We need an electric wheelchair that lifts a patient to standing and then rolls along with them while a harness takes part of their weight, so one therapist can run gait training alone. We're a small specialist maker and sell through dealers, about 300 a year. Dealers do the repairs with hand tools, so parts have to come off singly. With the user out, it should pack below 1.3 m high for their vans and weigh no more than 60 kg. I want the build cost under €4,000. We have our own machine shop and assembly, and the usual subcontractors for castings, mouldings, sheet work, welding, bent tube, extrusions, upholstery, electronics and coating.

Users weigh up to 100 kg, seated or hanging in a standard two-ring body harness, with hips up to 400 mm wide. The harness points must rise at least 350 mm, within 40 seconds. Once up, the user needs 500 mm long by 350 mm wide of free floor to step in. It must go through 800 mm doors and turn round in a 2.2 m corridor. Top speed is 6 km/h, with a range of 15 km. Seated, it climbs 8 degree ramps; raised, it only sees level floors and 1 in 12 ramps. Keep it at 24 V, like the chargers our dealers stock.

Nobody may drop if power or a part of the lift fails, and staff must be able to seat the user again even with a dead battery. Armrests have to pass the ISO 7176-8 push, 760 N downwards and 15 degrees outwards, because people will lean on them getting up. It lives in clinics and gets wiped down wet every day.

The designer's answer:

**Leaving the middle free**

The free floor settles the layout. Nothing fixed may stand between the side frames where the user steps, so the drives, battery, electronics and cross tie go to the rear and the lift goes to the sides.

I plan with 152 kg: 100 kg of user and 52 kg of machine. Two driven rear wheels and two swivelling casters turn the chair about the middle of its rear axle, and the hangers' front corners then sweep a radius of 946 mm. Steered front wheels at 45 degrees on the same 675 mm wheelbase would put the turning centre 675 mm to one side. The outer corner would then sweep about 1,280 mm, too much for the corridor.

Across the chair I stack lanes from the 690 mm outside width inwards: a 55 mm tyre, a 30 mm beam, then the leg. The inner faces of the legs stay 441 mm apart. The armrest pads are 450 mm apart, which suits the hips.

**Raising a person without a mast**

A telescopic mast behind the back is the obvious lift. With the user hanging 300 mm ahead of it, its slides carry 981 N × 0.3 m = 290 Nm. With 150 mm of overlap left at the top, that is 2 kN on each pad, and the seat would need its own folding drive. One central actuator would stand where the user walks.

I choose a four-bar on each side, with links of 455 and 453 mm. It carries the backrest up and rights it by about 9 degrees. The seat hangs from the backrest's foot and from a short link to the leg, so it folds down behind the user without a motor. The harness hooks rise about 439 mm and end 332 mm ahead of the rear axle, near mid-wheelbase.

Each side has a push rod with 300 mm of stroke. At the worst point the hooks rise 1.57 mm per millimetre of stroke, so each rod carries 981 × 1.57 / 2 = 770 N. About 16 kg of lifted structure adds some 130 N. That makes 900 N against a rating of 1,000 N. At 10 mm/s the lift takes 30 seconds.

The motor sits beside the screw and drives it through two equal gears. In line, it would add about 100 mm to a closed length that must be 462 mm.

A ball screw would need a brake. A Tr14x2 screw has a lead angle of 2.8 degrees and holds itself down to a friction of 0.05. An unloaded steel nut follows the bronze one 1 mm behind and catches the load if the bronze thread strips. If the electronics fail, a hold-to-run switch puts both lift motors straight on the battery. With no battery, a 4 mm hexagon key winds each side down in 300 / 2 = 150 turns.

The armrest test loads the links harder than the user does. Its 734 N downward part acts 410 mm ahead of the links' rear pivots. Over their 43 mm spacing that gives about 7 kN of pull in the lower link and 6.5 kN of push in the upper one. A bare upper link, 10 mm thick and 455 mm long, could buckle sideways at about 6 kN. Three studs therefore brace it against the rectangular sheath that covers both links.

The overhead arms are hinged at the backrest's top, because fixed arms would not pack below 1.3 m. A 500 N hook load acts 237 mm ahead of the hinge and puts 118 Nm / 50 mm = 2.4 kN on the stop pin. The pin's spigot sits in a reamed hole and takes that load; its screw only retains it.

**A frame for 300 a year**

A welded aluminium frame loses much of its temper beside the welds and needs straightening. Castings need patterns for a dozen shapes. At this volume and cost, I cut 6061 plate by laser and bolt it to 60 × 30 × 2.5 mm box beams. Most plates are flat and turn over to serve both sides, and windows keep the mass down. Dowels in holes reamed through each beam joint set its position, and screws clamp it. Each side then stays together as a set.

With the user raised, a rear wheel carries about 410 N. That bends the beam by 410 × 0.433 = 178 Nm at the actuator's foot, or 28 MPa. The sides are tied at the rear by a closed 56 × 41 mm profile. A 400 N sideways knock on a caster gives it about 260 Nm. I estimate 35 MPa there, with the joints starting to open near 280 Nm. Those 20 Nm are less than screw preload scatters, so the least preload must be worked out, and bigger screws fitted if the joints can open.

Drive housings and shafts are turned; caster blocks and actuator ends are milled. Injection moulds are kept for nine small ABS shells whose curved shapes sheet can't give. Most aluminium is anodised, and the mudguards, case brackets and footplate hangers are powder coated, for the daily wiping.

**Driving and stopping**

On 8 degrees the chair needs 152 × 9.81 × sin 8° = 207 N, or 13.2 Nm a wheel, and rolling adds about 1.4 Nm. A 250 W brushless motor with a 25:1 planetary reducer gives 18 Nm at 125 rpm, which on 254 mm wheels is 6 km/h. A spring-applied 2 Nm brake on the motor shaft holds 50 Nm at the wheel. The 17 mm axle runs in two 6003 bearings, with the wheel's middle 40.5 mm outside the outer one's middle: 410 N gives 34 MPa.

I buy motors, reducers, brakes, wheels, lead screws, battery, joystick, harness and lap belt. The off key drops the brakes' supply without going through the processor, so the chair also stops if the processor hangs.

The pack holds about 370 Wh. Rolling at 22 N and 60 % efficiency takes 10 Wh/km and the controls about 5, so I expect roughly 24 km.

**Leads, assembly and repair**

The hand controller's lead runs under the right armrest, through the lift arm and down the beam. Each actuator's lead has a free bow for its swing and an in-line plug. These leads and those of the motors and lamps plug into keyed, sealed sockets under the rear case.

The case is wired and closed first. Then come the two side frames, the cross tie, wheels, links and armrests, then backrest and seat, actuators, overhead arms, seat links, the lap belt, the back cushion and the hand controller. For repair, an actuator is unplugged and slides off its two pins after a snap-in plug and two end screws, a drive wheel comes off with one screw under its cap, and the battery slides out sideways.

**Check against the brief**

- **User, 100 kg:** rods at 900 N of 1,000 N, by calculation. Pivot friction and a user hanging off centre eat into that margin, so a loaded lift must be tested. Seated strength isn't shown: seat plates, seat links and straps have to be worked out and proof-loaded.
- **Hips, 400 mm:** met, with 414 mm at the tightest place, between the seat links' screw heads.
- **Rise and time:** 439 mm, met; 30 seconds at rated speed, to be tested under load.
- **Free floor:** met. It is 414 mm wide between the pivot screws' heads and about 700 mm long, or about 550 mm at 350 mm width when the casters swing inwards.
- **Doors and corridor:** met, 690 mm wide straight ahead and a 1.9 m turning circle, which leaves about 150 mm all round for toes.
- **Packed height:** met, below 1,150 mm with the arms folded.
- **Mass:** my estimates run from 47 to 52 kg, under 60; to be weighed.
- **Speed and ramp:** met by calculation, 6 km/h and 14.6 Nm needed of 18 Nm. Whether it tips back on 8 degrees with the user seated is open, as the brakes can pull 787 N in reverse: the seated centre of mass and a reverse speed cap to suit must be worked out, then tried on the ramp.
- **Range:** to be tested.
- **24 V:** met.
- **Raised on 1 in 12:** with all the weight on the hooks I put the centre of mass 300 mm ahead of the axle and 1,550 mm up, so it tips near 11 degrees against 4.8. To be tested; raised use stays off steeper ramps. In reverse the brakes can pull 2 × 50 / 0.127 = 787 N, and in a forward start the motors' 32 Nm peak gives 2 × 32 / 0.127 = 504 N, but 152 × 9.81 × 300 / 1,550 = 289 N already lifts the casters. Raised, the controller therefore keeps the motors' pull under 200 N, or 200 × 0.127 / 2 = 12.7 Nm a wheel; climbing this ramp takes 152 × 9.81 × sin 4.8° + 22 = 147 N. It can't soften the brakes, so it caps reverse at 1 km/h. A dead stop from there can lift the centre of mass by 0.28² / (2 × 9.81) = 4 mm, and by 1 mm more for the way rolled down meanwhile; tipping over down this ramp takes 1,579 × (1 − cos 6.2°) = 9 mm. Stopping tests in reverse down the ramp must confirm the cap.
- **Power or lift failure:** missed, as long as a broken link, pin or piston can drop the user. The screw holds without power, the second nut catches if the bronze thread strips, and the key lowers without a battery, all to be proved under load. Links, pins, pistons, lead screws and overhead arms have no backup. Each side must hold alone when one of these breaks on the other, with 2 × 900 = 1,800 N on its rod, and up to 3 × 900 = 2,700 N for a moment as the load jumps across; links, pins, pistons, lead screws, overhead arms and backrest ties have to be worked out for that, and may get heavier.
- **Armrest:** about 200 MPa at the plate's first window against a 275 MPa yield; the standard's test decides.
- **Wet wiping:** sealed bearings, plugs and keypad; to be tested.
- **Repair part by part:** met for wheels, actuators, battery and leads. Missed for beams and their inserts, legs, posts, drive mounts and caster blocks, and for the motor plates and thrust blocks inside the actuators, whose dowel holes are reamed as sets. Each piece must be reamed alone in a master jig, so that any spare fits; the joints' play then needs testing.
- **Cost:** not costed, so €4,000 isn't shown; parts and assembly must be priced before release. Laser-cut plates, shared left and right pieces and bought drives serve it.

Some weak spots remain. The seat link, leg spur and lift arm pass each other closely and have no guard. The last 60 mm of lowering therefore run at half speed with a warning tone, and a step in motor current sends the lift back up. That lessens the danger to fingers but doesn't end it. A guard must cover the crossing over the whole stroke, and may take only (414 − 400) / 2 = 7 mm a side from the hips. There is no knee stop, so the harness must be drawn snug before lifting. Until it carries, friction alone would keep the user on the folding seat: without 30 kg on the harness the lift stops with the seat at 7 degrees, where 981 × sin 7° = 120 N already pulls the hips forward. A lap belt looped round the back beam holds them. Once the user hangs, it is opened and buckled again under the back cushion, clear of the seat's joints. Before lowering it goes round the hips again, because the seat takes their weight while it still slopes. The change from belt to harness and back is to be tried with a dummy, by one therapist alone.

**Not yet safe to lift a patient**

The model that follows lacks three changes: a lift that holds on one side alone, the guard over the crossing, and frame and actuator pieces reamed singly. All hold up its release: two because someone could be hurt, the reaming because chairs sold without it could never take single spares.

design.py (build123d, millimetres) builds the pieces and their assembly, and ends with product, the parts list, where each made piece names the folder of its shop programs. Part 1 of 6:

FILE: design.py
"""Gait rehabilitation wheelchair, raised for walking. x forward from the rear axle, y to the left, z up."""

import math
from functools import cache
from itertools import combinations

from build123d import *


def polar(length, angle, start=(0, 0)):
    return (start[0] + length * math.cos(math.radians(angle)), start[1] + length * math.sin(math.radians(angle)))


def turned(point, angle, start=(0, 0)):
    return polar(point[1], angle + 90, polar(point[0], angle, start))


def bearing_of(a, b):
    return math.degrees(math.atan2(b[1] - a[1], b[0] - a[0]))


RIGHT, LEFT = SIDES = (-1, 1)
PITCH = {2: 0.4, 3: 0.5, 4: 0.7, 5: 0.8, 6: 1.0, 8: 1.25, 10: 1.5, 12: 1.75}
CORE = {2: 1.6, 3: 2.5, 4: 3.3, 5: 4.2, 6: 5.0, 8: 6.8}
CLEAR = {2: 2.4, 3: 3.4, 4: 4.5, 5: 5.5, 6: 6.6, 8: 9.0}
SUNK_HEAD = 2.24  # ISO 10642: the head's diameter over the screw's
BEARINGS = {"6003": (17, 35, 10), "6000": (10, 26, 8), "6002": (15, 32, 9), "608": (8, 22, 7), "3200": (10, 30, 14)}
PLATE, THIN_PLATE, THICK_PLATE, LEG_T = 10, 6, 12, 15
EDGE, TIGHT = 0.5, 0.01  # lead-in chamfer; the interference of a bearing's turning ring

# Pivots: steel pins in flanged bronze bushes
PIN_D, PIN_PLAY, BUSH_D, BUSH_FLANGE_D, BUSH_FLANGE = 12, 0.06, 14, 20, 0.8
LONG_BUSH, SHORT_BUSH = 11.6, 9.6
CLIP_D, CLIP_T, GROOVE_W, GROOVE_LAND = 10, 1.2, 1.3, 2.2  # DIN 6799 size 10
PIN_HEAD_D, PIN_HEAD_T, PIN_SOCKET, PIN_RELIEF, LONG_THREAD, SHORT_THREAD = 18, 3, 5, 2, 12, 8
HEX_BAR, FOOT_BARREL, STUD_THREAD, RELIEF = 22, 18, 13, 2.5
STACK_PLAY = 1  # what a stack of rolled plates may be thicker or thinner
WIDE_WASHER, PIN_END_THREAD = (6.4, 17, 3), 13  # DIN 7349 M6

# Lanes across the chair, from the middle outward
LINK_Y = 250
CHEEK_IN, CHEEK_OUT = LINK_Y - THICK_PLATE / 2 - THIN_PLATE, LINK_Y + THICK_PLATE / 2 + THIN_PLATE
BEAM_H, BEAM_W, BEAM_WALL = 60, 30, 2.5
BEAM_IN = CHEEK_IN - BEAM_WALL
BEAM_OUT, BEAM_Y, MOUNT_IN, LEG_IN = BEAM_IN + BEAM_W, BEAM_IN + BEAM_W / 2, BEAM_IN - PLATE, BEAM_IN - LEG_T
BACK_OUT = CHEEK_IN - THICK_PLATE
BACK_IN = BACK_OUT - THICK_PLATE
SEAT_SPACER, THRUST_WASHER = 3, 1
OVERHEAD_OUT, SEAT_OUT = BACK_IN - THRUST_WASHER, BACK_IN - 1 - SEAT_SPACER
OVERHEAD_IN = OVERHEAD_OUT - THICK_PLATE
SEAT_IN = SEAT_OUT - PLATE
SEAT_LINK_IN = LEG_IN - 1 - THIN_PLATE
ACTUATOR_Y = 297

# Base frame. Places on the beam are (along it from the axle, square to it)
WHEEL_D, TYRE_W, WIDTH = 254, 55, 690
AXLE = (0, WHEEL_D / 2)
BEAM_ANGLE, BEAM_START, BEAM_END = 38, 52, 693


def on_beam(along, across=0):
    return turned((along, across), BEAM_ANGLE, AXLE)


# The frame's joints, about the middle of their inserts: dowels set them and take the moment, screws clamp them
INSERT_L, INSERT_W, INSERT_OFF, INSERT_EAR, INSERT_PLUG = 100, 40, -7, 8, 20
DOWEL_GRIP, DOWEL_D, FRAME_DOWEL = 0.03, 6, 10  # the holes that hold dowels are reamed under size by the first
MOUNT_SCREWS, MOUNT_DOWELS, MOUNT_END = ((-30, 0), (0, 0), (30, 0)), ((-45, 0), (45, 0)), 185
LEG_SCREWS, LEG_DOWELS = ((-27, -10), (0, 0), (27, 10)), ((-35, 10), (35, -10))
POST_SCREWS, POST_DOWELS = ((-12, -11), (12, 11)), ((-15, 9), (15, -9))
REAR_JOINT, FRONT_JOINT, FOOT_ALONG = 128, 630, 550
GUARD_SCREWS = ((166, 15), (194, 15), (222, 15))
LAMP_ALONG, LAMP_L, LAMP_W, LAMP_H, LAMP_SCREWS, LAMP_HOLE = 352, 120, 26, 26, (-36, 36), 12.5
GROMMET_HOLE, GROMMET_BORE, LEAD_HOLE = 13, 9, 7.5  # the plugs pass the holes, and the grommets are slit
TIE_BOSS, TIE_WEB, TIE_SCREWS = 12, 3, (-15, 15)  # the profile of the back beam
# The cross beam is a closed tube with four screws and two dowels at each end: if it alone takes a knock of 400 N on a caster block, 260 Nm, it bears 35 MPa and its joints stay shut
CROSS_SIZE, CROSS_WALL, CROSS_BOSS, CROSS_BEAM_RISE, CROSS_DOWEL_DEPTH = (56, 41), 2, 11, 57, 11
CROSS_PORTS = tuple((i * (CROSS_SIZE[0] - CROSS_BOSS) / 2, k * (CROSS_SIZE[1] - CROSS_BOSS) / 2) for i in SIDES for k in SIDES)
CROSS_DOWELS = tuple((0, k * (CROSS_SIZE[1] - CROSS_BOSS) / 2) for k in SIDES)
SIDE_GROMMETS, UNDER_GROMMET = (215, 250), 455

# The lift: a four-bar of two balance links, driven by a push rod on each side
FOOT = on_beam(FOOT_ALONG)
ACTUATOR_ANGLE, EXTENDED, STROKE = 111, 762, 300
EYE = polar(EXTENDED, ACTUATOR_ANGLE, FOOT)
UPPER_FRONT, LOWER_FRONT = (530, 769), (521, 728)
LINK_L, LINK_ANGLE, LINK_W, LINK_EYE, EAR = 455, -42.5, 22, 13, 14
UPPER_REAR = polar(-LINK_L, LINK_ANGLE, UPPER_FRONT)
LOWER_REAR = (UPPER_REAR[0] - 12, UPPER_REAR[1] - 47)  # rights the backrest by 9 degrees as it rises
LOWER_L, LOWER_ANGLE = math.dist(LOWER_FRONT, LOWER_REAR), bearing_of(LOWER_REAR, LOWER_FRONT)
SHEATH_H, SHEATH_W, SHEATH_WALL, SHEATH_L, SHEATH_START, SHEATH_DROP = 80, 25, 1.5, 370, 40, 24
LINK_STUDS, LINK_STUD_D, LINK_STUD_HEAD, LINK_STUD_PLAY = (-70, -225, -380), 8, 12, 0.3  # along the upper link
CAP_L, CAP_H, CAP_DEPTH, CAP_R, CAP_LIP, CAP_TONGUE, CAP_RIM, CAP_SCREW = 86, 84, 19, 34, 12.8, 5, 54, 11
CAP_PANEL, CAP_PANEL_DEPTH = ((6, -60, 3), (62, -60, 3), (74, -48, 3), (46, -18, 36), (6, -24, 3)), 0.5  # the front cap's sunk panel
MOULD_WALL, MOULD_CORNER, DRAFT, SHUT_DRAFT = 2, 1, 1, 3  # the second draft is for walls on which the mould's halves shut
CAP_PLAY = 0.2  # round the tongue that sits in the sheath
CAP_TONGUE_H = SHEATH_W / 2 - SHEATH_WALL - CAP_PLAY

# Front leg with the spur that carries the seat link, and the bowed post
SPUR, SPUR_ANGLE, SPUR_W = (251, 631), -21, 36
LEG_EDGE = ((646, 499, 450), (783, 380, 250), (840, 289, 70), (840, 172, 20), (787, 172, 20), (787, 234, 6), (768, 234, 5), (768, 297, 20),
            (712, 362, 300), (590, 442, 300), (474, 466, 15), (448, 500, 15), (452, 535, 10))
LEG_RAIL, LEG_RIB, LEG_RIBS, LEG_SOLE = 15, 14, (((645, 446), 85), ((744, 379), 80)), 296
SPUR_SLOTS, SPUR_SLOT_W = ((32, 104), (134, 206)), 15
POST_OUTER, POST_INNER = ((608, 590, 100), (602, 685, 150)), ((549, 672, 80), (548, 605, 60))
POST_RAIL, POST_RIB, POST_RIBS, POST_HEAD = 9, 6, (((574, 619), 0), ((564, 684), 25)), 20

# Backrest, armrests and overhead arms
SEAT_PIVOT, HORN, HORN_R = (172, 1003), (95, 1545), 18
BACK_X, BACK_W = 160, 38
BACK_FRONT = ((179, 1070, 100), (179, 1492, 90), (128, 1556, 60))
BACK_REAR = ((141, 1472, 70), (141, 1040, 60))
STRAP_W, STRAP_T, STRAP_RAIL, SLOT_L, SLOT_R = 50, 1.5, 10, 64, 6
BACK_STRAPS, HORN_SLOT = (1234, 1331, 1430), ((146, 1498), (157, 1476))
BACK_BEAM_Z = 1055
BACK_CUSHION, BACK_CORNER, BACK_ROUND, BACK_CUSHION_Z, CLOTH_T = (440, 400, 70), 30, 22, 1302, 1
ZIP_L, ZIP_W, ZIP_INSET = 330, 6, 13  # in the cloth behind each cushion
STRAP_TAIL, STRAP_BUCKLE = 80, (7, 10)
LAP_WEBBING, LAP_BUCKLE = (38, 2), (14, 60, 42)  # width and thickness; thickness, length and height
PIVOT_BAR_D, PIVOT_BAR_L, PIVOT_THREAD, PUSH_BAR_D, GRIP_D, GRIP_L = 18, 2 * SEAT_IN - 1, 16, 22, 30, 350
HUB_BORE, HUB_SEAT, HUB_D, HUB_BODY, JOURNAL_PLAY, PIVOT_SOCKET = 18, 24, 30, 16, 0.05, 16
FRICTION_RING_T, FRICTION_ROOM, BACKING_T = 8, 7, 2  # squeezed, the ring holds an overhead arm with 5 Nm
JOURNAL_START = OVERHEAD_IN - HUB_BODY - FRICTION_ROOM - BACKING_T
# 500 N on a hook is 2.4 kN on the stop; the pin's head keeps the arm's nose from sliding off it
STOP_D, STOP_RADIUS, STOP_ANGLE, STOP_SEAT, STOP_HEAD, STOP_SPIGOT, STOP_PLAY = 18, 50, -50, 2.5, 4, 11, 0.3
ARM_NOSE_L, ARM_NOSE_ROOT, ARM_NOSE_TIP = 64, 30, 20  # behind the horn
STOP = polar(STOP_RADIUS, STOP_ANGLE, HORN)
HOOK, HOOK_HOLE, SECOND_HOOK, OVERHEAD_TIP = (332, 2001), 18, (280, 1999), 19
OVERHEAD_LEAN, OVERHEAD_SLOT_W = 81.5, 12
OVERHEAD_SLOTS = ((1590, 99), (1652, 108)), ((1678, 112), (1728, 121)), ((1752, 126), (1804, 140)), ((1828, 147), (1878, 163)), ((1902, 171), (1954, 188))
OVERHEAD_FOLD = 360 + STOP_ANGLE - OVERHEAD_LEAN - math.degrees(math.asin((HORN_R + STOP_D / 2) / STOP_RADIUS))
ARM_TOP, ARM_REAR, ARM_FRONT, ARM_RAIL, CHEEK_FRONT, PACKER_BOTTOM = 1216, 143, 750, 19, 222, 1122
ARM_NECK, ARM_TAPER = (512, 1188), 595
CHEEK_BOLT, ARM_BOLT = (BACK_X, 1154), (207, 1190)
CHEEK_DOWEL = (BACK_X, 1135)  # with the eye pin it takes the hooks' moment: 4.1 kN at twice the rated load
ARM_WINDOWS, ARM_WEB, ARM_CHORD, ARM_SLOPE, CABLE_TIES = ((244, 326), (346, 420), (432, 490)), 13, 15, 0.05, (280, 460)
PAD_X, PAD_L, PAD_W, PAD_H, PAD_BASE_T, PAD_SCREWS, PAD_SEAT = 425, 410, 50, 28, 4, (336, 605), 1170
POD_X, POD_SCREWS = 656, (-8, 8)

# Seat, drawn level with its pivot as the origin
SEAT_FOLD, SEAT_DROP, SEAT_PLATE_W, SEAT_BAR_D = -97, -60, 34, 16
SEAT_BARS, SEAT_PIN, SEAT_SLOTS, SEAT_STRAPS = (74, 450), 297, ((86, 200), (220, 284), (312, 434)), (117, 169, 252, 345, 401)
# Under the sitter a bow holds the plates apart. It lies 45 mm under the cloth, and the straps sag 26 at most
BOW_X, BOW_DROP, BOW_H, BOW_EAR, BOW_FLAT, BOW_DOWEL_D, BOW_DOWEL_DROP, BOW_DOWEL_DEPTH = 210, 27, 20, 26, 130, 4, 11, 11
SEAT_CUSHION, SEAT_CORNER, SEAT_ROUND, SEAT_CUSHION_X = (400, 400, 50), 25, 14, 270
SEAT_EYE = turned((SEAT_PIN, SEAT_DROP), SEAT_FOLD, SEAT_PIVOT)
SEAT_LINK_L, SEAT_LINK_W = math.dist(SPUR, SEAT_EYE), 36

# Wheel drive, from the wheel inward
AXLE_D, KEY_W, KEY_SINK = 17, 5, 3  # 17 mm wheelchair axle, DIN 6885 key 5 x 5
HUB_IN, HUB_L, COLLAR_D, COLLAR_L, SPLINE_D, SPLINE_L = 298, 30, 22, 16, 14, 20
DRIVE_D, SPIGOT_D, SPIGOT_L, FLANGE_T, NOSE_D, HOUSING_END, SEAL_D, SEAL_W = 96, 45, 12, 8, 48, 292, 35, 7
BEARING_LAND, SPIGOT_RECESS = 30, 3  # the spigot ends short of the recess's floor, so that the screws clamp the mount
INNER_BEARING_Y = BEAM_IN - SPIGOT_L
OUTER_BEARING_Y = HUB_IN - COLLAR_L - BEARINGS["6003"][2]
AXLE_SPAN = OUTER_BEARING_Y - INNER_BEARING_Y - BEARINGS["6003"][2]
AXLE_START = INNER_BEARING_Y - 3.5 - SPLINE_L
AXLE_KEYS = ((AXLE_START + SPLINE_L / 2, 18, SPLINE_D), (HUB_IN + HUB_L / 2, 25, AXLE_D))  # middle, length, shaft
FLANGE_PCD, TIE_PCD, BRAKE_PCD, CAP_PCD = 76, 86, 48, 80
REDUCER_L, WHEEL_RATIO, MOTOR_PILOT = 45, 25, 40
MOTOR_Y = MOUNT_IN - REDUCER_L
MOTOR_L, MOTOR_WALL, STATOR_D, STATOR_AT, STATOR_L, ROTOR_D, ROTOR_BORE = 58, 10, 76, 20, 25, 44, 14
SHIELD_T, SHIELD_SPIGOT, MOTOR_LEAD, LEAD_SLEEVE_D = 10, 3, 50, 9.5
SHAFT_END_D, SHAFT_FLAT, SHAFT_FRONT, SHAFT_REAR, FLAT_L = 8, 3, -18, 88, 15
BRAKE_AT, BRAKE_D, BRAKE_L = MOTOR_L + SHIELD_T, 56, 24
BRAKE_CAP_D, BRAKE_CAP_L, LEVER_SWING, BRAKE_LEAD = 70, 32, 30, (0, -30.5)
RIM_D, SPOKE_ANGLE = 184, 27
HUB_CAP_DIMPLES, HUB_CAP_PCD, DIMPLE_D, DIMPLE_FLOOR = 9, 34, 4, 13.4

# Anti-tip wheels, mudguards
TIP_AXLE, TIP_D, TIP_ARM_W, TIP_ARM_T, TIP_BOLTS, TIP_SLEEVE_D = (-173, 80), 70, 22, 4, (-98, -72), 10
GUARD_T, GUARD_TOP, GUARD_FRONT, GUARD_ROLL_X, GUARD_R, GUARD_SWEEP, GUARD_NOTCH = 2, 308, 184, 5, 170, 54, 1
GUARD_W, GUARD_RELIEF, GUARD_SLOTS, GUARD_SLOT = WIDTH / 2 - BEAM_OUT, 2, (60, 80, 100, 120, 140, 160), (46, 8)

# Casters and footplates
CASTER_D, CASTER_W, CASTER_RIM_D, CASTER_HUB, TRAIL = 178, 40, 112, 36, 45
STEM_X, STEM_Y, BLOCK_Z, BLOCK_H, BLOCK_BOSS, BLOCK_R, BLOCK_HEEL = 720, 290, 258, 60, 20, 115, 768
BLOCK_SCREWS, REFLECTOR_H, REFLECTOR_ARC = tuple((x, BLOCK_Z + side * 12) for x in (782, 806) for side in SIDES), 24, (24, 74)
BLOCK_DOWELS, BLOCK_DOWEL_DEPTH = tuple((794, BLOCK_Z + side * 22) for side in SIDES), 10
FORK_T, FORK_R, FORK_GAP, FORK_CROWN, FORK_TOP, FORK_KNEE, FORK_TIP = 5, 6.5, 48, 50, 221, 178, 13
FORK_HOLE, AXLE_HOLE, FORK_SLOT = 15.2, 8.2, ((-27, 126), (-12, 157), 13)
STEM_D, STEM_THREAD, STEM_RELIEF, STEM_LAND, STEM_COLLAR_D, STEM_WASHER = 15, 20, 3.5, 19, 34, (13, 30, 6)
HINGE_Y, HINGE_Z, HINGE_PIN_D, HINGE_HOLE = 194, 217, 8, 8.2
FRICTION_WASHER_T = 5  # squeezed to 4.5, two hold a footplate with 0.6 Nm
HANGER_X, HANGER_L, HANGER_T, HANGER_Z, HANGER_H, HANGER_SCREWS = 862, 116, 5, 211, 54, ((826, 196), (826, 224))
FOOTPLATE_L, FOOTPLATE_W, FOOTPLATE_T, FOOTPLATE_TOP, FOOTPLATE_BACK, FOOTPLATE_HEEL, FOOTPLATE_LIFT = 188, 97, 3, 17, 4, 24, 92

# Controller case and battery; the case's frame is the beam's, with its origin under the case's middle
CASE_RISE, CASE_W, CASE_H, CASE_L, CASE_WALL, CASE_PAD, END_T = 137, 160, 48, 400, 2, 6, 3
GASKET_T, GASKET_ROOM, GASKET_W = 3, 2, 10
CASE_PORTS = tuple((i * 75, CASE_H / 2 + k * 19) for i in SIDES for k in SIDES)
CASE_SCREWS, CASE_SCREW_Y = (-22, 22), 190
# Sealed, keyed sockets in the case's floor: place across the case, the floor's thickness there, and thread
PANEL_SOCKETS, PANEL_Y = {"Motor": (-50, CASE_WALL, 16), "Lamp": (-4, CASE_PAD, 12), "Lift": (22, CASE_PAD, 12), "Hand": (50, CASE_WALL, 12)}, 166
PANEL_PITCH, PANEL_NUT_T, PANEL_REACH, PANEL_BACK, PLUG_L, PLUG_NOSE = 1, 3, 7, 11, 28, 8
INLINE_D, INLINE_L, LIFT_INLINE, HAND_INLINE = 11, 56, ((466, 360), BEAM_Y, 230), ((104, 1128), 260, 258)  # middle, lane, heading
LIFT_LOOP = ((491, 403), 276), ((410, 330), BEAM_Y)  # place and lane of the lead before and behind its plug; the first bow is the slack for the actuator's swing
BRACKET_T, BRACKET_R, BRACKET_W, BRACKET_FLANGE, BRACKET_FOOT = 4, 5, 88, 45, -22
BATTERY_X, BATTERY_SIZE, BATTERY_SEAM, BATTERY_SCREWS = 23, (92, 260, 90), 44, tuple((23 + i * 25, k * 138) for i in SIDES for k in SIDES)
DOCK_W, DOCK_T, DOCK_RAIL, DOCK_BLOCK, DOCK_PLAY, BATTERY_HOLE, BATTERY_HOLE_D = 68, 4, (24, 36, 3), (36, 48, 30), 0.2, (23, 162), 20
LOWERING_AT, LOWERING_D, LOWERING_DEPTH = (-48, 0), 22, 28  # the emergency lowering switch, in the case's roof behind the battery
BATTERY_PANEL, BATTERY_LATCH = (72, 36), (44, 9)
BOARD_T, POWER_BOARD, STANDOFF_L, FUSE_AT = 1.6, (130, 280), 8, (47.6, 104)
TERMINALS = {"Hall": -42.6, "Motor": -12, "Lamp": 11, "Lift": 25, "Hand": 44, "Battery": 44}  # side-entry plugs on the board's short edges
TERMINAL_ROWS = {"Motor": 115, "Battery": 124, "Lift": 129.5, **dict.fromkeys(("Hall", "Lamp", "Hand"), 130.8)}  # their pins, from the board's middle
POWER_HOLES = tuple((i * 59, k * 134) for i in SIDES for k in (-1, 0, 1))
PEG_HOLES = tuple((TERMINALS["Lift"] + i * 2.35, k * 135.3) for i in SIDES for k in SIDES)  # Micro-Fit 43045-0800

# Lift actuator: z along it from the foot pin, x toward the motor
TUBE, ROD, TUBE_WALL, TUBE_R, TUBE_END = 40, 32, 2, 3, 435
GEAR_MODULE, GEAR_TEETH, GEAR_BACKLASH, GEAR_AT, GEAR_W, GEAR_HUB_D, GEAR_HUB_L = 1, 43, 0.1, 24, 10, 18, 7
GEAR_CENTRES = GEAR_MODULE * GEAR_TEETH
LUG_W, LUG_R, CASE_FLOOR, GEAR_ROOM, GEAR_ROOM_D, MOTOR_PLATE_AT, MOTOR_PLATE_T = 22, 13, 16, 22, 48, 42, 4
GEAR_CASE = (95, 52, 5)  # length, width, corner
GEAR_CASE_SCREWS = tuple((GEAR_CENTRES / 2 + i * 42, k * 20.5) for i in SIDES for k in SIDES)
TUBE_START = MOTOR_PLATE_AT + MOTOR_PLATE_T
BLOCK_SQUARE, THRUST_BLOCK_L, TUBE_SCREW = 35.8, 26, (11, 66.5)
THRUST_SCREWS, THRUST_DOWELS, THRUST_DOWEL_DEPTH = tuple((i * 13.5, i * 13.5) for i in SIDES), tuple((i * 13.5, -i * 13.5) for i in SIDES), 9
LIFT_MOTOR_D, LIFT_MOTOR_L, LIFT_MOTOR_PCD, LIFT_MOTOR_PILOT = 42, 104, 35, 25
SCREW_D, LEAD, STOP_WASHER = 14, 2, (5.3, 16, 3)
SAFETY_NUT_L, WEAR_GAP, NUT_DOG = 10, 1, (4, 2)  # the steel nut runs unloaded until the bronze one has worn by the gap
CRANK_SOCKET, CRANK_HOLE = 4, 6  # a hexagon key or a long bit winds the lift when there is no battery
PISTON_L, PISTON_SPIGOT, NUT_D, NUT_L, NUT_FLANGE, NUT_SCREWS, PISTON_PINS = 44, 16, 20, 25, 5, ((-11, 11), (11, -11)), (-11, 11)
PISTON_BORE, ROD_START = STOP_WASHER[1] + 0.5, TUBE_END - 9
ROD_BORE = ROD - 2 * TUBE_WALL - 0.2
COLLAR_SQUARE, COLLAR_HEAD, COLLAR_SKIRT = 45, 11, 8
ROD_END_AT = TUBE_END + COLLAR_HEAD + STROKE
ROD_END_SQUARE, ROD_END_SPIGOT = 35, 18
COVER_EDGE = ((-32, -38, 30), (77, -38, 48), (77, 163, 10), (44, 166, 8), (28, 188, 8), (-32, 180, 6), (-32, 152, 6), (14, 124, 10), (14, 78, 10), (-32, 56, 8))
COVER_DEPTH, COVER_SCREW, COVER_TIE, COVER_HOLE, COVER_LEAD = 29, (GEAR_CENTRES / 2, 32), (28, 160), 27, 8

# Hand controller: origin on the armrest rail under the joystick
CONTROLLER_X, SHELL_WALL, DECK, DECK_D, KEYPAD_X, KEYPAD_TILT, SPLIT, WAIST_X = 710, 2.5, 69, 62, 28, 12.5, 12, 12
# Outlines from the rail up to the seam, and on to the keypad: how far up, rear end, front end, half width
HULL_ROWS = ((0, -25, 37, 21), (0.1, -30, 42, 28), (0.44, -34.5, 57, 35.5), (0.75, -36, 90, 37.5), (0.88, -36.5, 111, 38), (1, -37, 123, 38.5))
LID_ROWS = ((0, -37, 123, 38.5), (0.5, -36.5, 122, 38), (0.85, -35.5, 120, 36.5), (1, -33.5, 117, 34))
CONTROLLER_SCREWS, STICK_PIVOT, STICK_D, STICK_SCREWS, STICK_TILT = (-10, 20), 62, 32, (-25.5, 25.5), 15
KEYS, KEY_D = ((64, 13), (24, 13), (64, -13), (24, -13), (44, 0)), 10  # faster, slower, on, off, horn
DISPLAYS, DISPLAY_SIZE = ((44, 16), (44, -16)), (18, 5)  # speed, battery
MEMBRANE_SIZE, MEMBRANE_T, DOME_D, DOME_H, DOME_RIM, KEY_GAP = (62, 48), 0.254, 16, 0.3, 2.5, 0.1  # 0.010 inch key film with low, wide pillows: 1.6 N, and as much for the switch
SOUNDER_AT, SOUNDER_D, SOUNDER_H, SOUNDER_PORT = (5, 10), 16, 12, 4  # the sounder is sealed on to its port in the floor, beside the rail
KEY_BOARD, KEY_BOARD_AT, KEY_BOARD_DROP, KEY_BOARD_HOLES = (66, 46), 41, 10, ((24, 0), (64, 0))
KEY_PLUGS = ((13, -14.5), (13, 13), (13, 0), (36, 0), (31, 8.5))  # main lead, lift keys, joystick, charge socket, sounder
MAIN_LEAD, POD_LEAD = (-2, -12), (6, 28)
SHELL_SCREWS, SOCKET, SOCKET_TILT, SOCKET_D = ((27, -22), (27, 22), (109, 0)), (55.5, 22), 128, 18

# Harness
BELT_X, BELT_Z, BELT_H, BELT_SIZE, BELT_T, WEBBING_W = 388, 975, 205, (140, 175), 10, 40
BELT_GAP, WAIST_Z, WAIST_W, WAIST_GAP, WAIST_BUCKLE = 80, 995, 50, 48, (13, 72, 60)  # the belt wraps round, and is buckled in front
RING_R, RING_WIRE, HOOK_L, HOOK_R, HOOK_WIRE = 22, 5, 88, 12, 7
OVERHEAD_Y = OVERHEAD_OUT - THICK_PLATE / 2
HOOK_TOP = HOOK[1] - HOOK_HOLE / 2 + HOOK_WIRE / 2 + 2.5
CHEST, CHEST_TURN, LOOP_X, LOOP_Y, WEBBING_T, BUCKLE_BAR = (416, 180, 1345), 30, 130, 70, 2.5, 4
RING_Z = HOOK_TOP - HOOK_L + (HOOK_WIRE + RING_WIRE) / 2 + 0.1 - RING_R
FORK_Z = RING_Z - RING_R - 40

SUBTRACT, INTERSECT = Mode.SUBTRACT, Mode.INTERSECT
FLIP = Rot(180, 0, 0)
ON_BASE = (Align.CENTER, Align.CENTER, Align.MIN)
HANGING = (Align.CENTER, Align.CENTER, Align.MAX)


# ---------------------------------------------------------------- sketches and cutters

def outline(*corners):
    """A face through corners (x, y) or (x, y, radius)."""
    if sum(a[0] * b[1] - a[1] * b[0] for a, b in zip(corners, corners[1:] + corners[:1])) < 0:
        corners = corners[::-1]
    spots = [Vector(c[0], c[1]) for c in corners]
    ends = []
    for k, (spot, corner) in enumerate(zip(spots, corners)):
        back, ahead = (spots[k - 1] - spot).normalized(), (spots[(k + 1) % len(spots)] - spot).normalized()
        radius, half = corner[2] if len(corner) > 2 else 0, math.radians(back.get_angle(ahead)) / 2
        reach = radius / math.tan(half)
        ends.append((spot + back * reach, spot + (back + ahead).normalized() * (radius / math.sin(half) - radius), spot + ahead * reach) if radius else (spot, None, spot))
    edges = []
    for (_, _, last), (start, middle, end) in zip(ends[-1:] + ends, ends):
        if (start - last).length > 1e-6:
            edges.append(Edge.make_line(last, start))
        if middle is not None:
            edges.append(Edge.make_three_point_arc(start, middle, end))
    return Face(Wire(edges))


def inset(face, by):
    inner = Face(face.outer_wire().offset_2d(-by))
    return inner if inner.normal_at().Z > 0 else -inner


def strip(middle, angle, length, width):
    return outline(*(turned((i * length / 2, k * width / 2), angle, middle) for i, k in ((-1, -1), (1, -1), (1, 1), (-1, 1))))


def slot(a, b, width):
    way, r = bearing_of(a, b), width / 2
    return outline((*turned((-r, -r), way, a), r), (*turned((r, -r), way, b), r), (*turned((r, r), way, b), r), (*turned((-r, r), way, a), r))


def windows(room, ribs, radius):
    """What the ribs leave of the room, with round corners."""
    return [inset(inset(face, radius), -radius) for face in room.cut(*ribs).faces() if face.area > 20 * radius ** 2]


def datum(point):
    """A sketch plane for a side view drawn in the chair's x and z, with the piece's origin at point."""
    return Plane(origin=(-point[0], -point[1], 0))


def half_section(outside, inside=(), start=0):
    """Half the section of a turned piece. Steps (diameter, length) or (diameter, length, chamfer) follow each other along z."""
    def contour(steps, way):
        points, z = [], start
        for k, (d, length, *chamfer_size) in enumerate(steps):
            before, after = (chamfer_size[0] if chamfer_size and (not 0 <= n < len(steps) or way * (d - steps[n][0]) > 0) else 0 for n in (k - 1, k + 1))
            points += [(d / 2 - way * before, z), (d / 2, z + before), (d / 2, z + length - after), (d / 2 - way * after, z + length)]
            z += length
        return points

    points = contour(outside, 1) + contour(inside or [(0, sum(step[1] for step in outside))], -1)[::-1]
    return Plane.XZ * outline(*(p for k, p in enumerate(points) if math.dist(p, points[k - 1]) > 1e-6))


def drilled(d, depth):
    """A blind hole down from the origin, with the drill's point."""
    return Solid.revolve(Plane.XZ * outline((0, 0), (d / 2, 0), (d / 2, -depth), (0, -depth - 0.3 * d)), 360, Axis.Z)


def tapped(size, depth):
    """A blind thread down from the origin, drilled three pitches deeper."""
    core, end = CORE[size] / 2, depth + 3 * PITCH[size]
    return Solid.revolve(Plane.XZ * outline((0, 0), (size / 2, 0), (size / 2, -depth), (core, -depth), (core, -end), (0, -end - 0.6 * core)), 360, Axis.Z)


def countersink(size):
    """The seat of an ISO 10642 head, down from the origin."""
    head = SUNK_HEAD * size / 2
    return Solid.revolve(Plane.XZ * outline((0, 0), (head, 0), (0, -head)), 360, Axis.Z)


def toward(at, way):
    return Location(Plane(origin=at, z_dir=way))


def holes(d, *spots):
    return [Pos(*spot) * Face(Wire.make_circle(d / 2)) for spot in spots]


def mouths(*diameters):
    """The rims of the bores of these diameters in the piece being built."""
    rims = edges().filter_by(GeomType.CIRCLE)
    return [rim for rim in rims if rim.is_closed and round(2 * rim.radius, 2) in diameters]


def ring_of(pcd, count, first=0):
    return [polar(pcd / 2, first + k * 360 / count) for k in range(count)]


def channel(width, depth, thick, radius):
    """Section of a bent U: its back lies on y = 0, its legs point to -y."""
    w, r = width / 2, radius + thick
    return outline((-w, -depth), (-w, 0, r), (w, 0, r), (w, -depth), (w - thick, -depth), (w - thick, -thick, radius), (thick - w, -thick, radius), (thick - w, -depth))


def dish(face, depth, draft, radius):
    """A drafted boss on z = 0 with its top edge rounded."""
    solid = Solid.extrude_taper(face, (0, 0, depth), draft)
    return solid.fillet(radius, solid.faces().sort_by(Axis.Z)[-1].edges()) if radius else solid


# ---------------------------------------------------------------- base frame

def beam(side):
    with BuildPart() as part:
        with BuildSketch(Plane.YZ.offset(BEAM_START)):
            RectangleRounded(BEAM_W, BEAM_H, BEAM_WALL)
            Rectangle(BEAM_W - 2 * BEAM_WALL, BEAM_H - 2 * BEAM_WALL, mode=SUBTRACT)
        extrude(amount=BEAM_END - BEAM_START)
        for at, way, d in beam_holes(side):
            with Locations(toward(at, way)):
                Cylinder(d / 2, BEAM_WALL + 1, align=HANGING, mode=SUBTRACT)
    return part.part


def beam_holes(side):
    """Each hole's place, the way its wall faces, and its diameter."""
    joints = ((REAR_JOINT, MOUNT_SCREWS, CLEAR[8]), (REAR_JOINT, MOUNT_DOWELS, FRAME_DOWEL), (FRONT_JOINT, LEG_SCREWS, CLEAR[8]), (FRONT_JOINT, LEG_DOWELS, FRAME_DOWEL))
    inner = [(joint + s, INSERT_OFF + n, d) for joint, spots, d in joints for s, n in spots]
    inner += [(s, 0, GROMMET_HOLE) for s in SIDE_GROMMETS[:1 + (side == RIGHT)]] + [(FOOT_ALONG, 0, PIN_D)]
    outer = [(s, n, 3.3) for s, n in GUARD_SCREWS] + [(FOOT_ALONG, 0, FOOT_BARREL)]
    top = [(LAMP_ALONG + s, 2.9) for s in LAMP_SCREWS] + [(LAMP_ALONG, LAMP_HOLE)]
    return ([((s, -side * BEAM_W / 2, n), (0, -side, 0), d) for s, n, d in inner] + [((s, side * BEAM_W / 2, n), (0, side, 0), d) for s, n, d in outer]
            + [((s, 0, BEAM_H / 2), (0, 0, 1), d) for s, d in top] + [((UNDER_GROMMET, 0, -BEAM_H / 2), (0, 0, -1), GROMMET_HOLE)])


@cache
def make_right_beam():
    return beam(RIGHT)


@cache
def make_left_beam():
    return beam(LEFT)


FILLER, FILLER_LEAD = (16, 57, 6), 20  # squeezed to the 12 mm between the posts


@cache
def make_beam_filler():  # closes the beam's mouth, and stretches over the lead's plug; the beam drains at its lower end
    with BuildPart() as part:
        with BuildSketch():
            Rectangle(*FILLER[:2])
            add(holes(5, (0, FILLER_LEAD)), mode=SUBTRACT)
        extrude(amount=FILLER[2])
    return part.part


@cache
def make_beam_insert():
    with BuildPart() as part:
        with BuildSketch():
            RectangleRounded(INSERT_L, INSERT_W, 5)
            add(holes(8, *LEG_SCREWS) + holes(6, *POST_SCREWS) + holes(FRAME_DOWEL, *LEG_DOWELS) + holes(DOWEL_D - DOWEL_GRIP, *POST_DOWELS), mode=SUBTRACT)
        extrude(amount=THICK_PLATE)
    return part.part


@cache
def make_rear_insert():  # plugs the beam's end, and stops on its ears with the holes in line
    half, ear, top = BEAM_H / 2 - BEAM_WALL - 0.2, BEAM_H / 2 + 3, INSERT_OFF + INSERT_W / 2
    back, plug = BEAM_START - INSERT_EAR, BEAM_START + INSERT_PLUG
    with BuildPart() as part:
        with BuildSketch(datum((REAR_JOINT, INSERT_OFF))):
            add(outline((back, -ear, 2), (BEAM_START, -ear), (BEAM_START, -half), (MOUNT_END, -half, 5), (MOUNT_END, top, 5), (plug + half - top, top, 5), (plug, half, 5),
                        (BEAM_START, half), (BEAM_START, ear), (back, ear, 2)))
            add(holes(DRIVE_D + 2, (0, 0)), mode=SUBTRACT)
            with Locations((REAR_JOINT, INSERT_OFF)):
                add(holes(8, *MOUNT_SCREWS) + holes(FRAME_DOWEL, *MOUNT_DOWELS), mode=SUBTRACT)
        extrude(amount=THICK_PLATE)
    return part.part


def at_joint(joint, spots):
    return [on_beam(joint + s, INSERT_OFF + n) for s, n in spots]


@cache
def make_leg():
    edge = outline(turned((0, SPUR_W / 2), SPUR_ANGLE, SPUR), *LEG_EDGE, turned((0, -SPUR_W / 2), SPUR_ANGLE, SPUR))
    solid = [strip(on_beam(FRONT_JOINT, 215), BEAM_ANGLE, 500, 500), strip((800, LEG_SOLE - 100), 0, 200, 200)]
    with BuildPart() as part:
        with BuildSketch(datum(SPUR)):
            add([edge, *holes(SPUR_W, SPUR)])
            add(windows(inset(edge, LEG_RAIL), solid + [strip(at, angle, 120, LEG_RIB) for at, angle in LEG_RIBS], 8), mode=SUBTRACT)
            add([slot(*(polar(s, SPUR_ANGLE, SPUR) for s in ends), SPUR_SLOT_W) for ends in SPUR_SLOTS], mode=SUBTRACT)
            add(holes(CLEAR[8], *at_joint(FRONT_JOINT, LEG_SCREWS), *BLOCK_SCREWS), mode=SUBTRACT)
            add(holes(FRAME_DOWEL - DOWEL_GRIP, *at_joint(FRONT_JOINT, LEG_DOWELS)) + holes(DOWEL_D - DOWEL_GRIP, *BLOCK_DOWELS), mode=SUBTRACT)
            add(holes(8, SPUR) + holes(6, *HANGER_SCREWS), mode=SUBTRACT)
        extrude(amount=LEG_T)
    return part.part


@cache
def post_plate(screws, screw_hole):
    half, root, mouth = BEAM_H / 2 - BEAM_WALL - 0.5, FRONT_JOINT - INSERT_L / 2, BEAM_END + 4
    edge = outline((*on_beam(root, -half), 5), (*on_beam(mouth, -half), 20), *POST_OUTER, polar(EAR, 33, UPPER_FRONT), polar(EAR, 168, UPPER_FRONT),
                   polar(EAR, 168, LOWER_FRONT), polar(EAR, 219, LOWER_FRONT), *POST_INNER, (*on_beam(mouth, half), 10), (*on_beam(root, half), 5))
    solid = [strip(on_beam(mouth - 60), BEAM_ANGLE, 130, 70), strip(polar(40 - POST_HEAD, 140, LOWER_FRONT), 50, 200, 80)]
    with BuildPart() as part:
        with BuildSketch(datum(UPPER_FRONT)):
            add([edge, *holes(2 * EAR, UPPER_FRONT, LOWER_FRONT)])
            add(windows(inset(edge, POST_RAIL), solid + [strip(at, angle, 100, POST_RIB) for at, angle in POST_RIBS], 3), mode=SUBTRACT)
            add(holes(PIN_D, UPPER_FRONT, LOWER_FRONT) + holes(screw_hole, *at_joint(FRONT_JOINT, screws)), mode=SUBTRACT)
            add(holes(FRAME_DOWEL, *at_joint(FRONT_JOINT, LEG_DOWELS)) + holes(DOWEL_D - DOWEL_GRIP, *at_joint(FRONT_JOINT, POST_DOWELS)), mode=SUBTRACT)
        extrude(amount=THIN_PLATE)
        chamfer(mouths(PIN_D), EDGE)
    return part.part


@cache
def make_post():
    return post_plate(LEG_SCREWS, CLEAR[8])


def post_screw_seats(side):
    """Each seat's place on an outer post, and the way it faces."""
    return [((x - UPPER_FRONT[0], z - UPPER_FRONT[1], THIN_PLATE * (side == RIGHT)), (0, 0, -side)) for x, z in at_joint(FRONT_JOINT, POST_SCREWS)]


def outer_post(side):
    with BuildPart() as part:
        add(post_plate(POST_SCREWS, CLEAR[6]))
        with Locations(*(toward(at, way) for at, way in post_screw_seats(side))):
            add(countersink(6), mode=SUBTRACT)
    return part.part


@cache
def make_right_outer_post():
    return outer_post(RIGHT)


@cache
def make_left_outer_post():
    return outer_post(LEFT)


def at_cross_beam(spots):
    return [on_beam(REAR_JOINT + x, CROSS_BEAM_RISE + z) for x, z in spots]


FLANGE_SCREWS = [(AXLE[0] + x, AXLE[1] + z) for x, z in ring_of(FLANGE_PCD, 4, 45)]


@cache
def make_drive_mount():
    low, high, tail = TIP_AXLE[1] - TIP_ARM_W / 2, TIP_AXLE[1] + TIP_ARM_W / 2, TIP_BOLTS[0] - 12
    with BuildPart() as part:
        with BuildSketch(datum(AXLE)):
            add(holes(DRIVE_D + 8, AXLE))
            add(outline(on_beam(0, -40), (*on_beam(MOUNT_END, -26), 8), (*on_beam(MOUNT_END, 26), 8), on_beam(0, 40)))
            half, ear = CROSS_SIZE[0] / 2 + 5, CROSS_BEAM_RISE + CROSS_SIZE[1] / 2 + 4
            add(outline(on_beam(2 * REAR_JOINT - MOUNT_END, 15), on_beam(MOUNT_END, 15), (*on_beam(REAR_JOINT + half, ear), 8), (*on_beam(REAR_JOINT - half, ear), 8)))
            add(outline((-10, 85), (-45, low, 20), (tail, low, 4), (tail, high, 4), (-72, high, 20), (-40, 135)))
            add(holes(SPIGOT_D + 0.4, AXLE) + holes(CLEAR[6], *FLANGE_SCREWS, *at_cross_beam(CROSS_PORTS), *((x, TIP_AXLE[1]) for x in TIP_BOLTS)), mode=SUBTRACT)
            add(holes(CLEAR[8], *at_joint(REAR_JOINT, MOUNT_SCREWS)) + holes(FRAME_DOWEL - DOWEL_GRIP, *at_joint(REAR_JOINT, MOUNT_DOWELS)), mode=SUBTRACT)
            add(holes(DOWEL_D - DOWEL_GRIP, *at_cross_beam(CROSS_DOWELS)), mode=SUBTRACT)
        extrude(amount=PLATE)
    return part.part


def tie_section():
    """Two screw bosses on a web, as corners (x, z)."""
    b, web, z = TIE_BOSS / 2, TIE_WEB / 2, TIE_SCREWS[1]
    quarter = [(web, z - b - 2), (b, z - b + 1), (b, z + b - 1), (b - 1, z + b)]
    flank = [(x, -z) for x, z in quarter[::-1]] + quarter
    return flank + [(-x, z) for x, z in flank[::-1]]


def cross_section():
    """Outline and hollow of the cross beam, with a boss in each corner and in the middle of each long wall, as corners (x, z)."""
    (w, h), wall, b = (size / 2 for size in CROSS_SIZE), CROSS_WALL, CROSS_BOSS
    edge = [(w, h - 2), (w - 2, h)]
    room = [(w - wall, h - b), (w - b + 3, h - b), (w - b, h - b + 3), (w - b, h - wall), (b / 2, h - wall), (b / 2, h - b + 3), (b / 2 - 3, h - b)]
    halves = [quarter + [(-x, z) for x, z in quarter[::-1]] for quarter in (edge, room)]
    return [half + [(-x, -z) for x, z in half] for half in halves]


CROSS_END = MOUNT_IN - BRACKET_T


@cache
def make_cross_beam():  # ties the side frames together under the case
    outside, hollow = cross_section()
    with BuildPart() as part:
        with BuildSketch(Plane.XZ):
            add(outline(*outside))
            add(outline(*hollow), mode=SUBTRACT)
        extrude(amount=CROSS_END, both=True)
        with Locations(*(toward((x, side * CROSS_END, z), (0, side, 0)) for side in SIDES for x, z in CROSS_PORTS)):
            add(tapped(6, 18), mode=SUBTRACT)
        with Locations(*(toward((x, side * CROSS_END, z), (0, side, 0)) for side in SIDES for x, z in CROSS_DOWELS)):
            add(drilled(DOWEL_D, CROSS_DOWEL_DEPTH), mode=SUBTRACT)
    return part.part


@cache
def make_anti_tip_arm():
    with BuildPart() as part:
        with BuildSketch():
            add(slot((0, 0), (TIP_BOLTS[1] - TIP_AXLE[0], 0), TIP_ARM_W))
            add(holes(CLEAR[6], (0, 0), *((x - TIP_AXLE[0], 0) for x in TIP_BOLTS)), mode=SUBTRACT)
        extrude(amount=TIP_ARM_T)
    return part.part


@cache
def make_anti_tip_packer():
    with BuildPart() as part:
        with BuildSketch():
            add(slot((0, 0), (TIP_BOLTS[1] - TIP_BOLTS[0], 0), TIP_ARM_W))
            add(holes(CLEAR[6], *((x - TIP_BOLTS[0], 0) for x in TIP_BOLTS)), mode=SUBTRACT)
        extrude(amount=PLATE)
    return part.part


def sleeve(bore, d, length):
    return sleeve_of([(d, length)], bore)


@cache
def make_anti_tip_sleeve():
    return sleeve_of([(TIP_SLEEVE_D - 0.1, 2 * PLATE, 0.3)], 6.2)


@cache
def make_anti_tip_wheel():
    w = PLATE - 0.3
    with BuildPart() as part:
        revolve(Plane.XZ * outline((TIP_SLEEVE_D / 2, -w), (10, -w), (12, -5), (23, -5), (25, 1 - w), (TIP_D / 2, 1 - w, 6), (TIP_D / 2, w - 1, 6),
                                   (25, w - 1), (23, 5), (12, 5), (10, w), (TIP_SLEEVE_D / 2, w)), Axis.Z)
    return part.part


def guard_skirt():
    """The mudguard's upright side, in the chair's x and z, up to where its bend starts."""
    top, centre = GUARD_TOP - 2 * GUARD_T, (GUARD_ROLL_X, GUARD_TOP - GUARD_R)
    under, end = GUARD_R - 4 * GUARD_T, 90 + GUARD_SWEEP
    reach = under * math.tan(math.radians(GUARD_SWEEP / 2))
    with BuildSketch(mode=Mode.PRIVATE) as skirt:
        add(outline((GUARD_ROLL_X, top), (GUARD_ROLL_X, centre[1] + under), (GUARD_ROLL_X - reach, centre[1] + under, under), polar(under, end, centre),
                    (*polar(under - 40, end, centre), 8), (-10, 268, 110), (*on_beam(150, 3), 10), (GUARD_FRONT, 267, 10), (GUARD_FRONT, top)))
        add(holes(CLEAR[4], *(on_beam(*at) for at in GUARD_SCREWS)), mode=SUBTRACT)
    return skirt.face()


def guard_slots():
    length, width = GUARD_SLOT
    return [slot(*((x, GUARD_W / 2 + GUARD_T + way * (length - width) / 2) for way in SIDES), width) for x in GUARD_SLOTS]


def mudguard(side):
    """Origin on the beam's outer face, level with the axle; the top points to side."""
    top, r = GUARD_TOP - AXLE[1], GUARD_T
    with BuildPart() as part:
        extrude(Plane.XZ * Pos(0, -AXLE[1]) * guard_skirt(), GUARD_T, dir=(0, 1, 0))
        with BuildSketch(Plane.YZ.offset(GUARD_ROLL_X)):
            add(outline((0, top - 2 * r), (0, top, 2 * r), (GUARD_W, top), (GUARD_W, top - r), (r, top - r, r), (r, top - 2 * r)))
        extrude(amount=GUARD_FRONT - GUARD_ROLL_X)
        with BuildSketch(Plane.YZ.offset(GUARD_ROLL_X)):
            add(outline((2 * r + GUARD_RELIEF, top), (GUARD_W, top), (GUARD_W, top - r), (2 * r + GUARD_RELIEF, top - r)))
        revolve(axis=Axis((GUARD_ROLL_X, 0, top - GUARD_R), (0, -1, 0)), revolution_arc=GUARD_SWEEP)
        roll = Axis((GUARD_ROLL_X, 0, top - GUARD_R), (0, -1, 0))  # the tail reaches over the skirt, which props it under a knock
        lip = Plane.YZ.offset(GUARD_ROLL_X) * outline((0, top), (2 * r + GUARD_RELIEF, top), (2 * r + GUARD_RELIEF, top - r), (0, top - r))
        revolve(lip.rotate(roll, GUARD_NOTCH), roll, GUARD_SWEEP - GUARD_NOTCH)
        with BuildSketch(Plane.XY.offset(top)):
            add(guard_slots())
        extrude(amount=-GUARD_T, mode=SUBTRACT)
        if side == RIGHT:
            mirror(about=Plane.XZ, mode=Mode.REPLACE)
    return part.part


@cache
def make_right_mudguard():
    return mudguard(RIGHT)


@cache
def make_left_mudguard():
    return mudguard(LEFT)

@cache
def make_side_lamp():
    with BuildPart() as part:
        with BuildSketch(Plane.XZ):
            add(outline((-LAMP_L / 2, 0), (LAMP_L / 2, 0), (LAMP_L / 2 - 8, LAMP_H, 16), (4 - LAMP_L / 2, LAMP_H, 10)))
        extrude(amount=LAMP_W / 2, both=True)
        fillet(part.edges().filter_by(lambda e: abs(e.center().Y) > 1 and e.center().Z > 1), 5)
        with Locations(*((x, 0, LAMP_H) for x in LAMP_SCREWS)):
            CounterBoreHole(CLEAR[4] / 2, 4.2, LAMP_H - 9)
    return part.part


@cache
def make_grommet():
    return sleeve_of([(GROMMET_HOLE + 1.6, 1.5, 0.5), (GROMMET_HOLE, BEAM_WALL), (GROMMET_HOLE + 4, 1.5, 0)], GROMMET_BORE, -1.5 - BEAM_WALL)


@cache
def make_lead_sleeve():  # grips the motor's lead
    return sleeve_of([(LEAD_SLEEVE_D + 0.4, 9, 0.6), (13, 2), (10, 6, 1)], 7, -9)


@cache
def make_lead_grommet():  # grips a 5 mm lead
    return sleeve_of([(LEAD_HOLE + 2.5, 1.5, 0.5), (LEAD_HOLE, 2.2), (LEAD_HOLE + 3.5, 1.5), (LEAD_HOLE, 4, 0.8)], 5, -3.7)


@cache
def make_cable_tie():
    """Round the armrest's lower web and the lead beside it."""
    with BuildPart() as part:
        with BuildSketch(Plane.YZ):
            RectangleRounded(THICK_PLATE + 7.4, ARM_WEB + 2.2, 1)
            Rectangle(THICK_PLATE + 5.4, ARM_WEB + 0.2, mode=SUBTRACT)
        extrude(amount=1.8, both=True)
    return part.part


def sleeve_of(steps, bore, start=0):
    with BuildPart() as part:
        revolve(half_section(steps, [(bore, sum(step[1] for step in steps))], start), Axis.Z)
    return part.part


# ---------------------------------------------------------------- controller case and battery

def case_section():
    """Outline and hollow of the extruded case, as corners (x, z)."""
    w, wall = CASE_W / 2, CASE_WALL
    flank = [(w - 2, 0), (w, 2), *(p for z in (14, 24, 34) for p in ((w, z - 2), (w - 1, z - 1), (w - 1, z + 1), (w, z + 2))), (w, CASE_H - 2), (w - 2, CASE_H)]
    port = [(w - 10, wall), (w - 10, 8), (w - 8, 10), (w - wall - 0.5, 10)]
    port += [(x, CASE_H - z) for x, z in port[::-1]]
    pad = lambda middle, z, step: [(middle - 35, z), (middle - 32, z + step), (middle + 32, z + step), (middle + 35, z)]
    return (flank + [(-x, z) for x, z in flank[::-1]],
            pad(0, wall, CASE_PAD - wall) + port + pad(BATTERY_X, CASE_H - wall, wall - CASE_PAD)[::-1] + [(-x, z) for x, z in port[::-1]])


def socket_sides(name):
    return (RIGHT,) if name == "Hand" else SIDES


def case_holes():
    """Each through hole's place, the way its wall faces, and its diameter."""
    under = [(x, side * CASE_SCREW_Y, 6) for x in CASE_SCREWS for side in SIDES] + [(*at, CLEAR[3]) for at in POWER_HOLES]
    under += [(x, side * PANEL_Y, d + 0.5) for name, (x, _, d) in PANEL_SOCKETS.items() for side in socket_sides(name)]
    over = [(*at, 5) for at in BATTERY_SCREWS] + [(*BATTERY_HOLE, BATTERY_HOLE_D), (*LOWERING_AT, LOWERING_D)]
    return [((x, y, 0), (0, 0, -1), d) for x, y, d in under] + [((x, y, CASE_H), (0, 0, 1), d) for x, y, d in over]


@cache
def make_controller_case():
    outside, hollow = case_section()
    with BuildPart() as part:
        with BuildSketch(Plane.XZ):
            add(outline(*outside))
            add(outline(*hollow), mode=SUBTRACT)
        extrude(amount=CASE_L / 2, both=True)
        for at, way, d in case_holes():
            with Locations(toward(at, way)):
                Cylinder(d / 2, CASE_PAD + 1, align=HANGING, mode=SUBTRACT)
        with Locations(*(toward((x, side * CASE_L / 2, z), (0, side, 0)) for x, z in CASE_PORTS for side in SIDES)):
            add(tapped(4, 10), mode=SUBTRACT)
    return part.part


@cache
def make_case_end():
    with BuildPart() as part:
        with BuildSketch():
            RectangleRounded(CASE_W, CASE_H, 3)
            add(holes(CLEAR[4], *((x, z - CASE_H / 2) for x, z in CASE_PORTS)), mode=SUBTRACT)
        extrude(amount=END_T)
    return part.part


@cache
def make_case_gasket():
    with BuildPart() as part:
        with BuildSketch():
            RectangleRounded(CASE_W, CASE_H, 3)
            RectangleRounded(CASE_W - 2 * GASKET_W - 4, CASE_H - 2 * GASKET_W, 4, mode=SUBTRACT)
            add(holes(CLEAR[4], *((x, z - CASE_H / 2) for x, z in CASE_PORTS)), mode=SUBTRACT)
        extrude(amount=GASKET_T)
    return part.part


BRACKET_WINDOW, BRACKET_WINDOWS = 8, [(x, z) for x in (-24, 0, 24) for z in (92, 108)]
BRACKET_HOLES = [(x, CROSS_BEAM_RISE + z) for x, z in CROSS_PORTS + CROSS_DOWELS]


@cache
def make_case_bracket():
    """Origin on the beam's centre line; the flange points to +y."""
    t, r = BRACKET_T, BRACKET_R
    with BuildPart() as part:
        with BuildSketch(Plane.YZ):
            add(outline((0, BRACKET_FOOT), (0, CASE_RISE, r + t), (BRACKET_FLANGE, CASE_RISE), (BRACKET_FLANGE, CASE_RISE - t), (t, CASE_RISE - t, r), (t, BRACKET_FOOT)))
        extrude(amount=BRACKET_W / 2, both=True)
        ends = part.edges().filter_by(Axis.Y).group_by(Axis.Z)[0] + part.edges().filter_by(Axis.Z).group_by(Axis.Y)[-1]
        fillet(ends, 6)
        with BuildSketch(Plane.XZ):
            add(holes(CLEAR[8], *((s, INSERT_OFF + n) for s, n in MOUNT_SCREWS)) + holes(BRACKET_WINDOW, *BRACKET_WINDOWS))
            add(holes(CLEAR[6], *BRACKET_HOLES))
        extrude(amount=-t, mode=SUBTRACT)
        with Locations(*((x, MOUNT_IN - CASE_SCREW_Y, CASE_RISE) for x in CASE_SCREWS)):
            Hole(CLEAR[6] / 2, t + 1)
    return part.part


def dock_rail(play=0.0):
    """The T rail's section in x and z."""
    neck, head, t = DOCK_RAIL
    flank = [(neck / 2 + play, DOCK_T), (neck / 2 + play, DOCK_T + t - play), (head / 2 + play, DOCK_T + t - play), (head / 2 + play, DOCK_T + 2 * t + play)]
    return Plane.XZ * outline(*flank, *((-x, z) for x, z in flank[::-1]))


@cache
def make_battery_dock():  # its contact block closes the hole in the case's roof with a gasket
    end = BATTERY_SIZE[1] / 2
    with BuildPart() as part:
        with BuildSketch():
            add(outline((-DOCK_W / 2, -end - 16, 6), (DOCK_W / 2, -end - 16, 6), (DOCK_W / 2, end + DOCK_BLOCK[1], 6), (-DOCK_W / 2, end + DOCK_BLOCK[1], 6)))
        extrude(amount=DOCK_T)
        extrude(Pos(0, end) * dock_rail(), 2 * end - 10, dir=(0, -1, 0))
        with Locations((0, end + DOCK_BLOCK[1] / 2)):
            Box(*DOCK_BLOCK, align=ON_BASE)
        with Locations(*((x - BATTERY_X, y, DOCK_T) for x, y in BATTERY_SCREWS)):
            Hole(CLEAR[5] / 2)
            add(countersink(5), mode=SUBTRACT)
    return part.part


@cache
def make_battery():
    w, length, h = BATTERY_SIZE
    with BuildPart() as part:
        with BuildSketch(Plane.XZ):
            add(outline((-w / 2, DOCK_T, 3), (w / 2, DOCK_T, 3), (w / 2, h - 22, 12), (w / 2 - 10, h, 12), (6 - w / 2, h, 12), (-w / 2, h - 16, 12)))
        extrude(amount=length / 2, both=True)
        fillet(part.edges().filter_by(lambda e: abs(e.center().Y) > 1), 2.5)
        extrude(Pos(0, length / 2) * dock_rail(DOCK_PLAY), length - 9, dir=(0, -1, 0), mode=SUBTRACT)
        with BuildSketch(Plane.XY.offset(BATTERY_SEAM)):  # the seam of its shells
            Rectangle(w + 2, length + 2)
            RectangleRounded(w - 1.6, length - 1.6, 2, mode=SUBTRACT)
        extrude(amount=1, mode=SUBTRACT)
        with Locations(toward((0, -length / 2, 28), (0, -1, 0))):  # the key locks it on the dock, and switches it on
            Cylinder(7, 3, align=ON_BASE)
            Box(2, 8, 3, align=ON_BASE, mode=SUBTRACT)
        with Locations((0, 0, h)):  # charge gauge
            Box(16, 60, 2, mode=SUBTRACT)
        for side in SIDES:  # a sunk panel in each end
            with BuildSketch(Plane(origin=(0, side * length / 2, BATTERY_SEAM + 3 + BATTERY_PANEL[1] / 2), x_dir=(1, 0, 0), z_dir=(0, side, 0))):
                RectangleRounded(*BATTERY_PANEL, 10)
            extrude(amount=-1, mode=SUBTRACT)
        with BuildSketch(Plane(origin=(0, -length / 2, DOCK_T + 11), x_dir=(1, 0, 0), z_dir=(0, -1, 0))):  # the latch's finger plate
            RectangleRounded(*BATTERY_LATCH, 2)
        extrude(amount=2)
    return part.part


@cache
def make_lowering_switch():
    """Snaps into the case's roof, which is z = 0. Its button lies sunk in a collar, so that nothing presses it by chance."""
    d, body = LOWERING_D, LOWERING_DEPTH - CASE_WALL - 2
    with BuildPart() as part:
        revolve(half_section([(d - 1, body, EDGE), (d + 0.8, 2, 0.3), (d, CASE_WALL), (d + 6, 10, 1)], [(0, LOWERING_DEPTH + 3), (d, 7)], -LOWERING_DEPTH), Axis.Z)
        revolve(half_section([(d - 2, 7, 1)], start=2), Axis.Z)
    return part.part


@cache
def make_power_board():
    with BuildPart() as part:
        with BuildSketch():
            Rectangle(*POWER_BOARD)
            add(holes(3.2, *POWER_HOLES) + holes(3, *PEG_HOLES) + holes(2.4, FUSE_AT), mode=SUBTRACT)
        extrude(amount=BOARD_T)
    return part.part


@cache
def make_standoff():
    with BuildPart() as part:
        with BuildSketch():
            RegularPolygon(2.75, 6, major_radius=False)
            Circle(1.5, mode=SUBTRACT)
        extrude(amount=STANDOFF_L)
    return part.part


@cache
def make_gap_pad():
    with BuildPart() as part:
        Box(60, 230, CASE_WALL + STANDOFF_L - CASE_PAD, align=ON_BASE)
    return part.part


@cache
def make_panel_socket(floor, d):
    """Fitted from inside the case, whose underside is z = 0. The plug latches in the groove of its bore."""
    bore = d - 4
    with BuildPart() as part:
        revolve(half_section([(d, PANEL_REACH + floor, EDGE), (d + 4, 3), (d - 1, PANEL_BACK - 3, EDGE)],
                             [(bore, PLUG_NOSE - 2, EDGE), (bore + 0.8, 2.2), (0, PANEL_REACH + floor + PANEL_BACK - PLUG_NOSE - 0.2)], -PANEL_REACH), Axis.Z)
    return part.part


@cache
def make_panel_nut(d):
    with BuildPart() as part:
        with BuildSketch():
            RegularPolygon(d / 2 + 1.5, 6, major_radius=False)
            Circle(d / 2, mode=SUBTRACT)
        extrude(amount=PANEL_NUT_T)
    return part.part


@cache
def make_plug(d):
    """For a socket with the thread d; z = 0 is the socket's mouth."""
    nose = d - 4
    with BuildPart() as part:
        revolve(half_section([(d - 4, 8, 1), (d - 1, PLUG_L - 8, 1), (nose, PLUG_NOSE - 2), (nose + 0.7, 2, 0.3)], [(0, PLUG_L), (nose - 1.6, PLUG_NOSE)], -PLUG_L), Axis.Z)
    return part.part
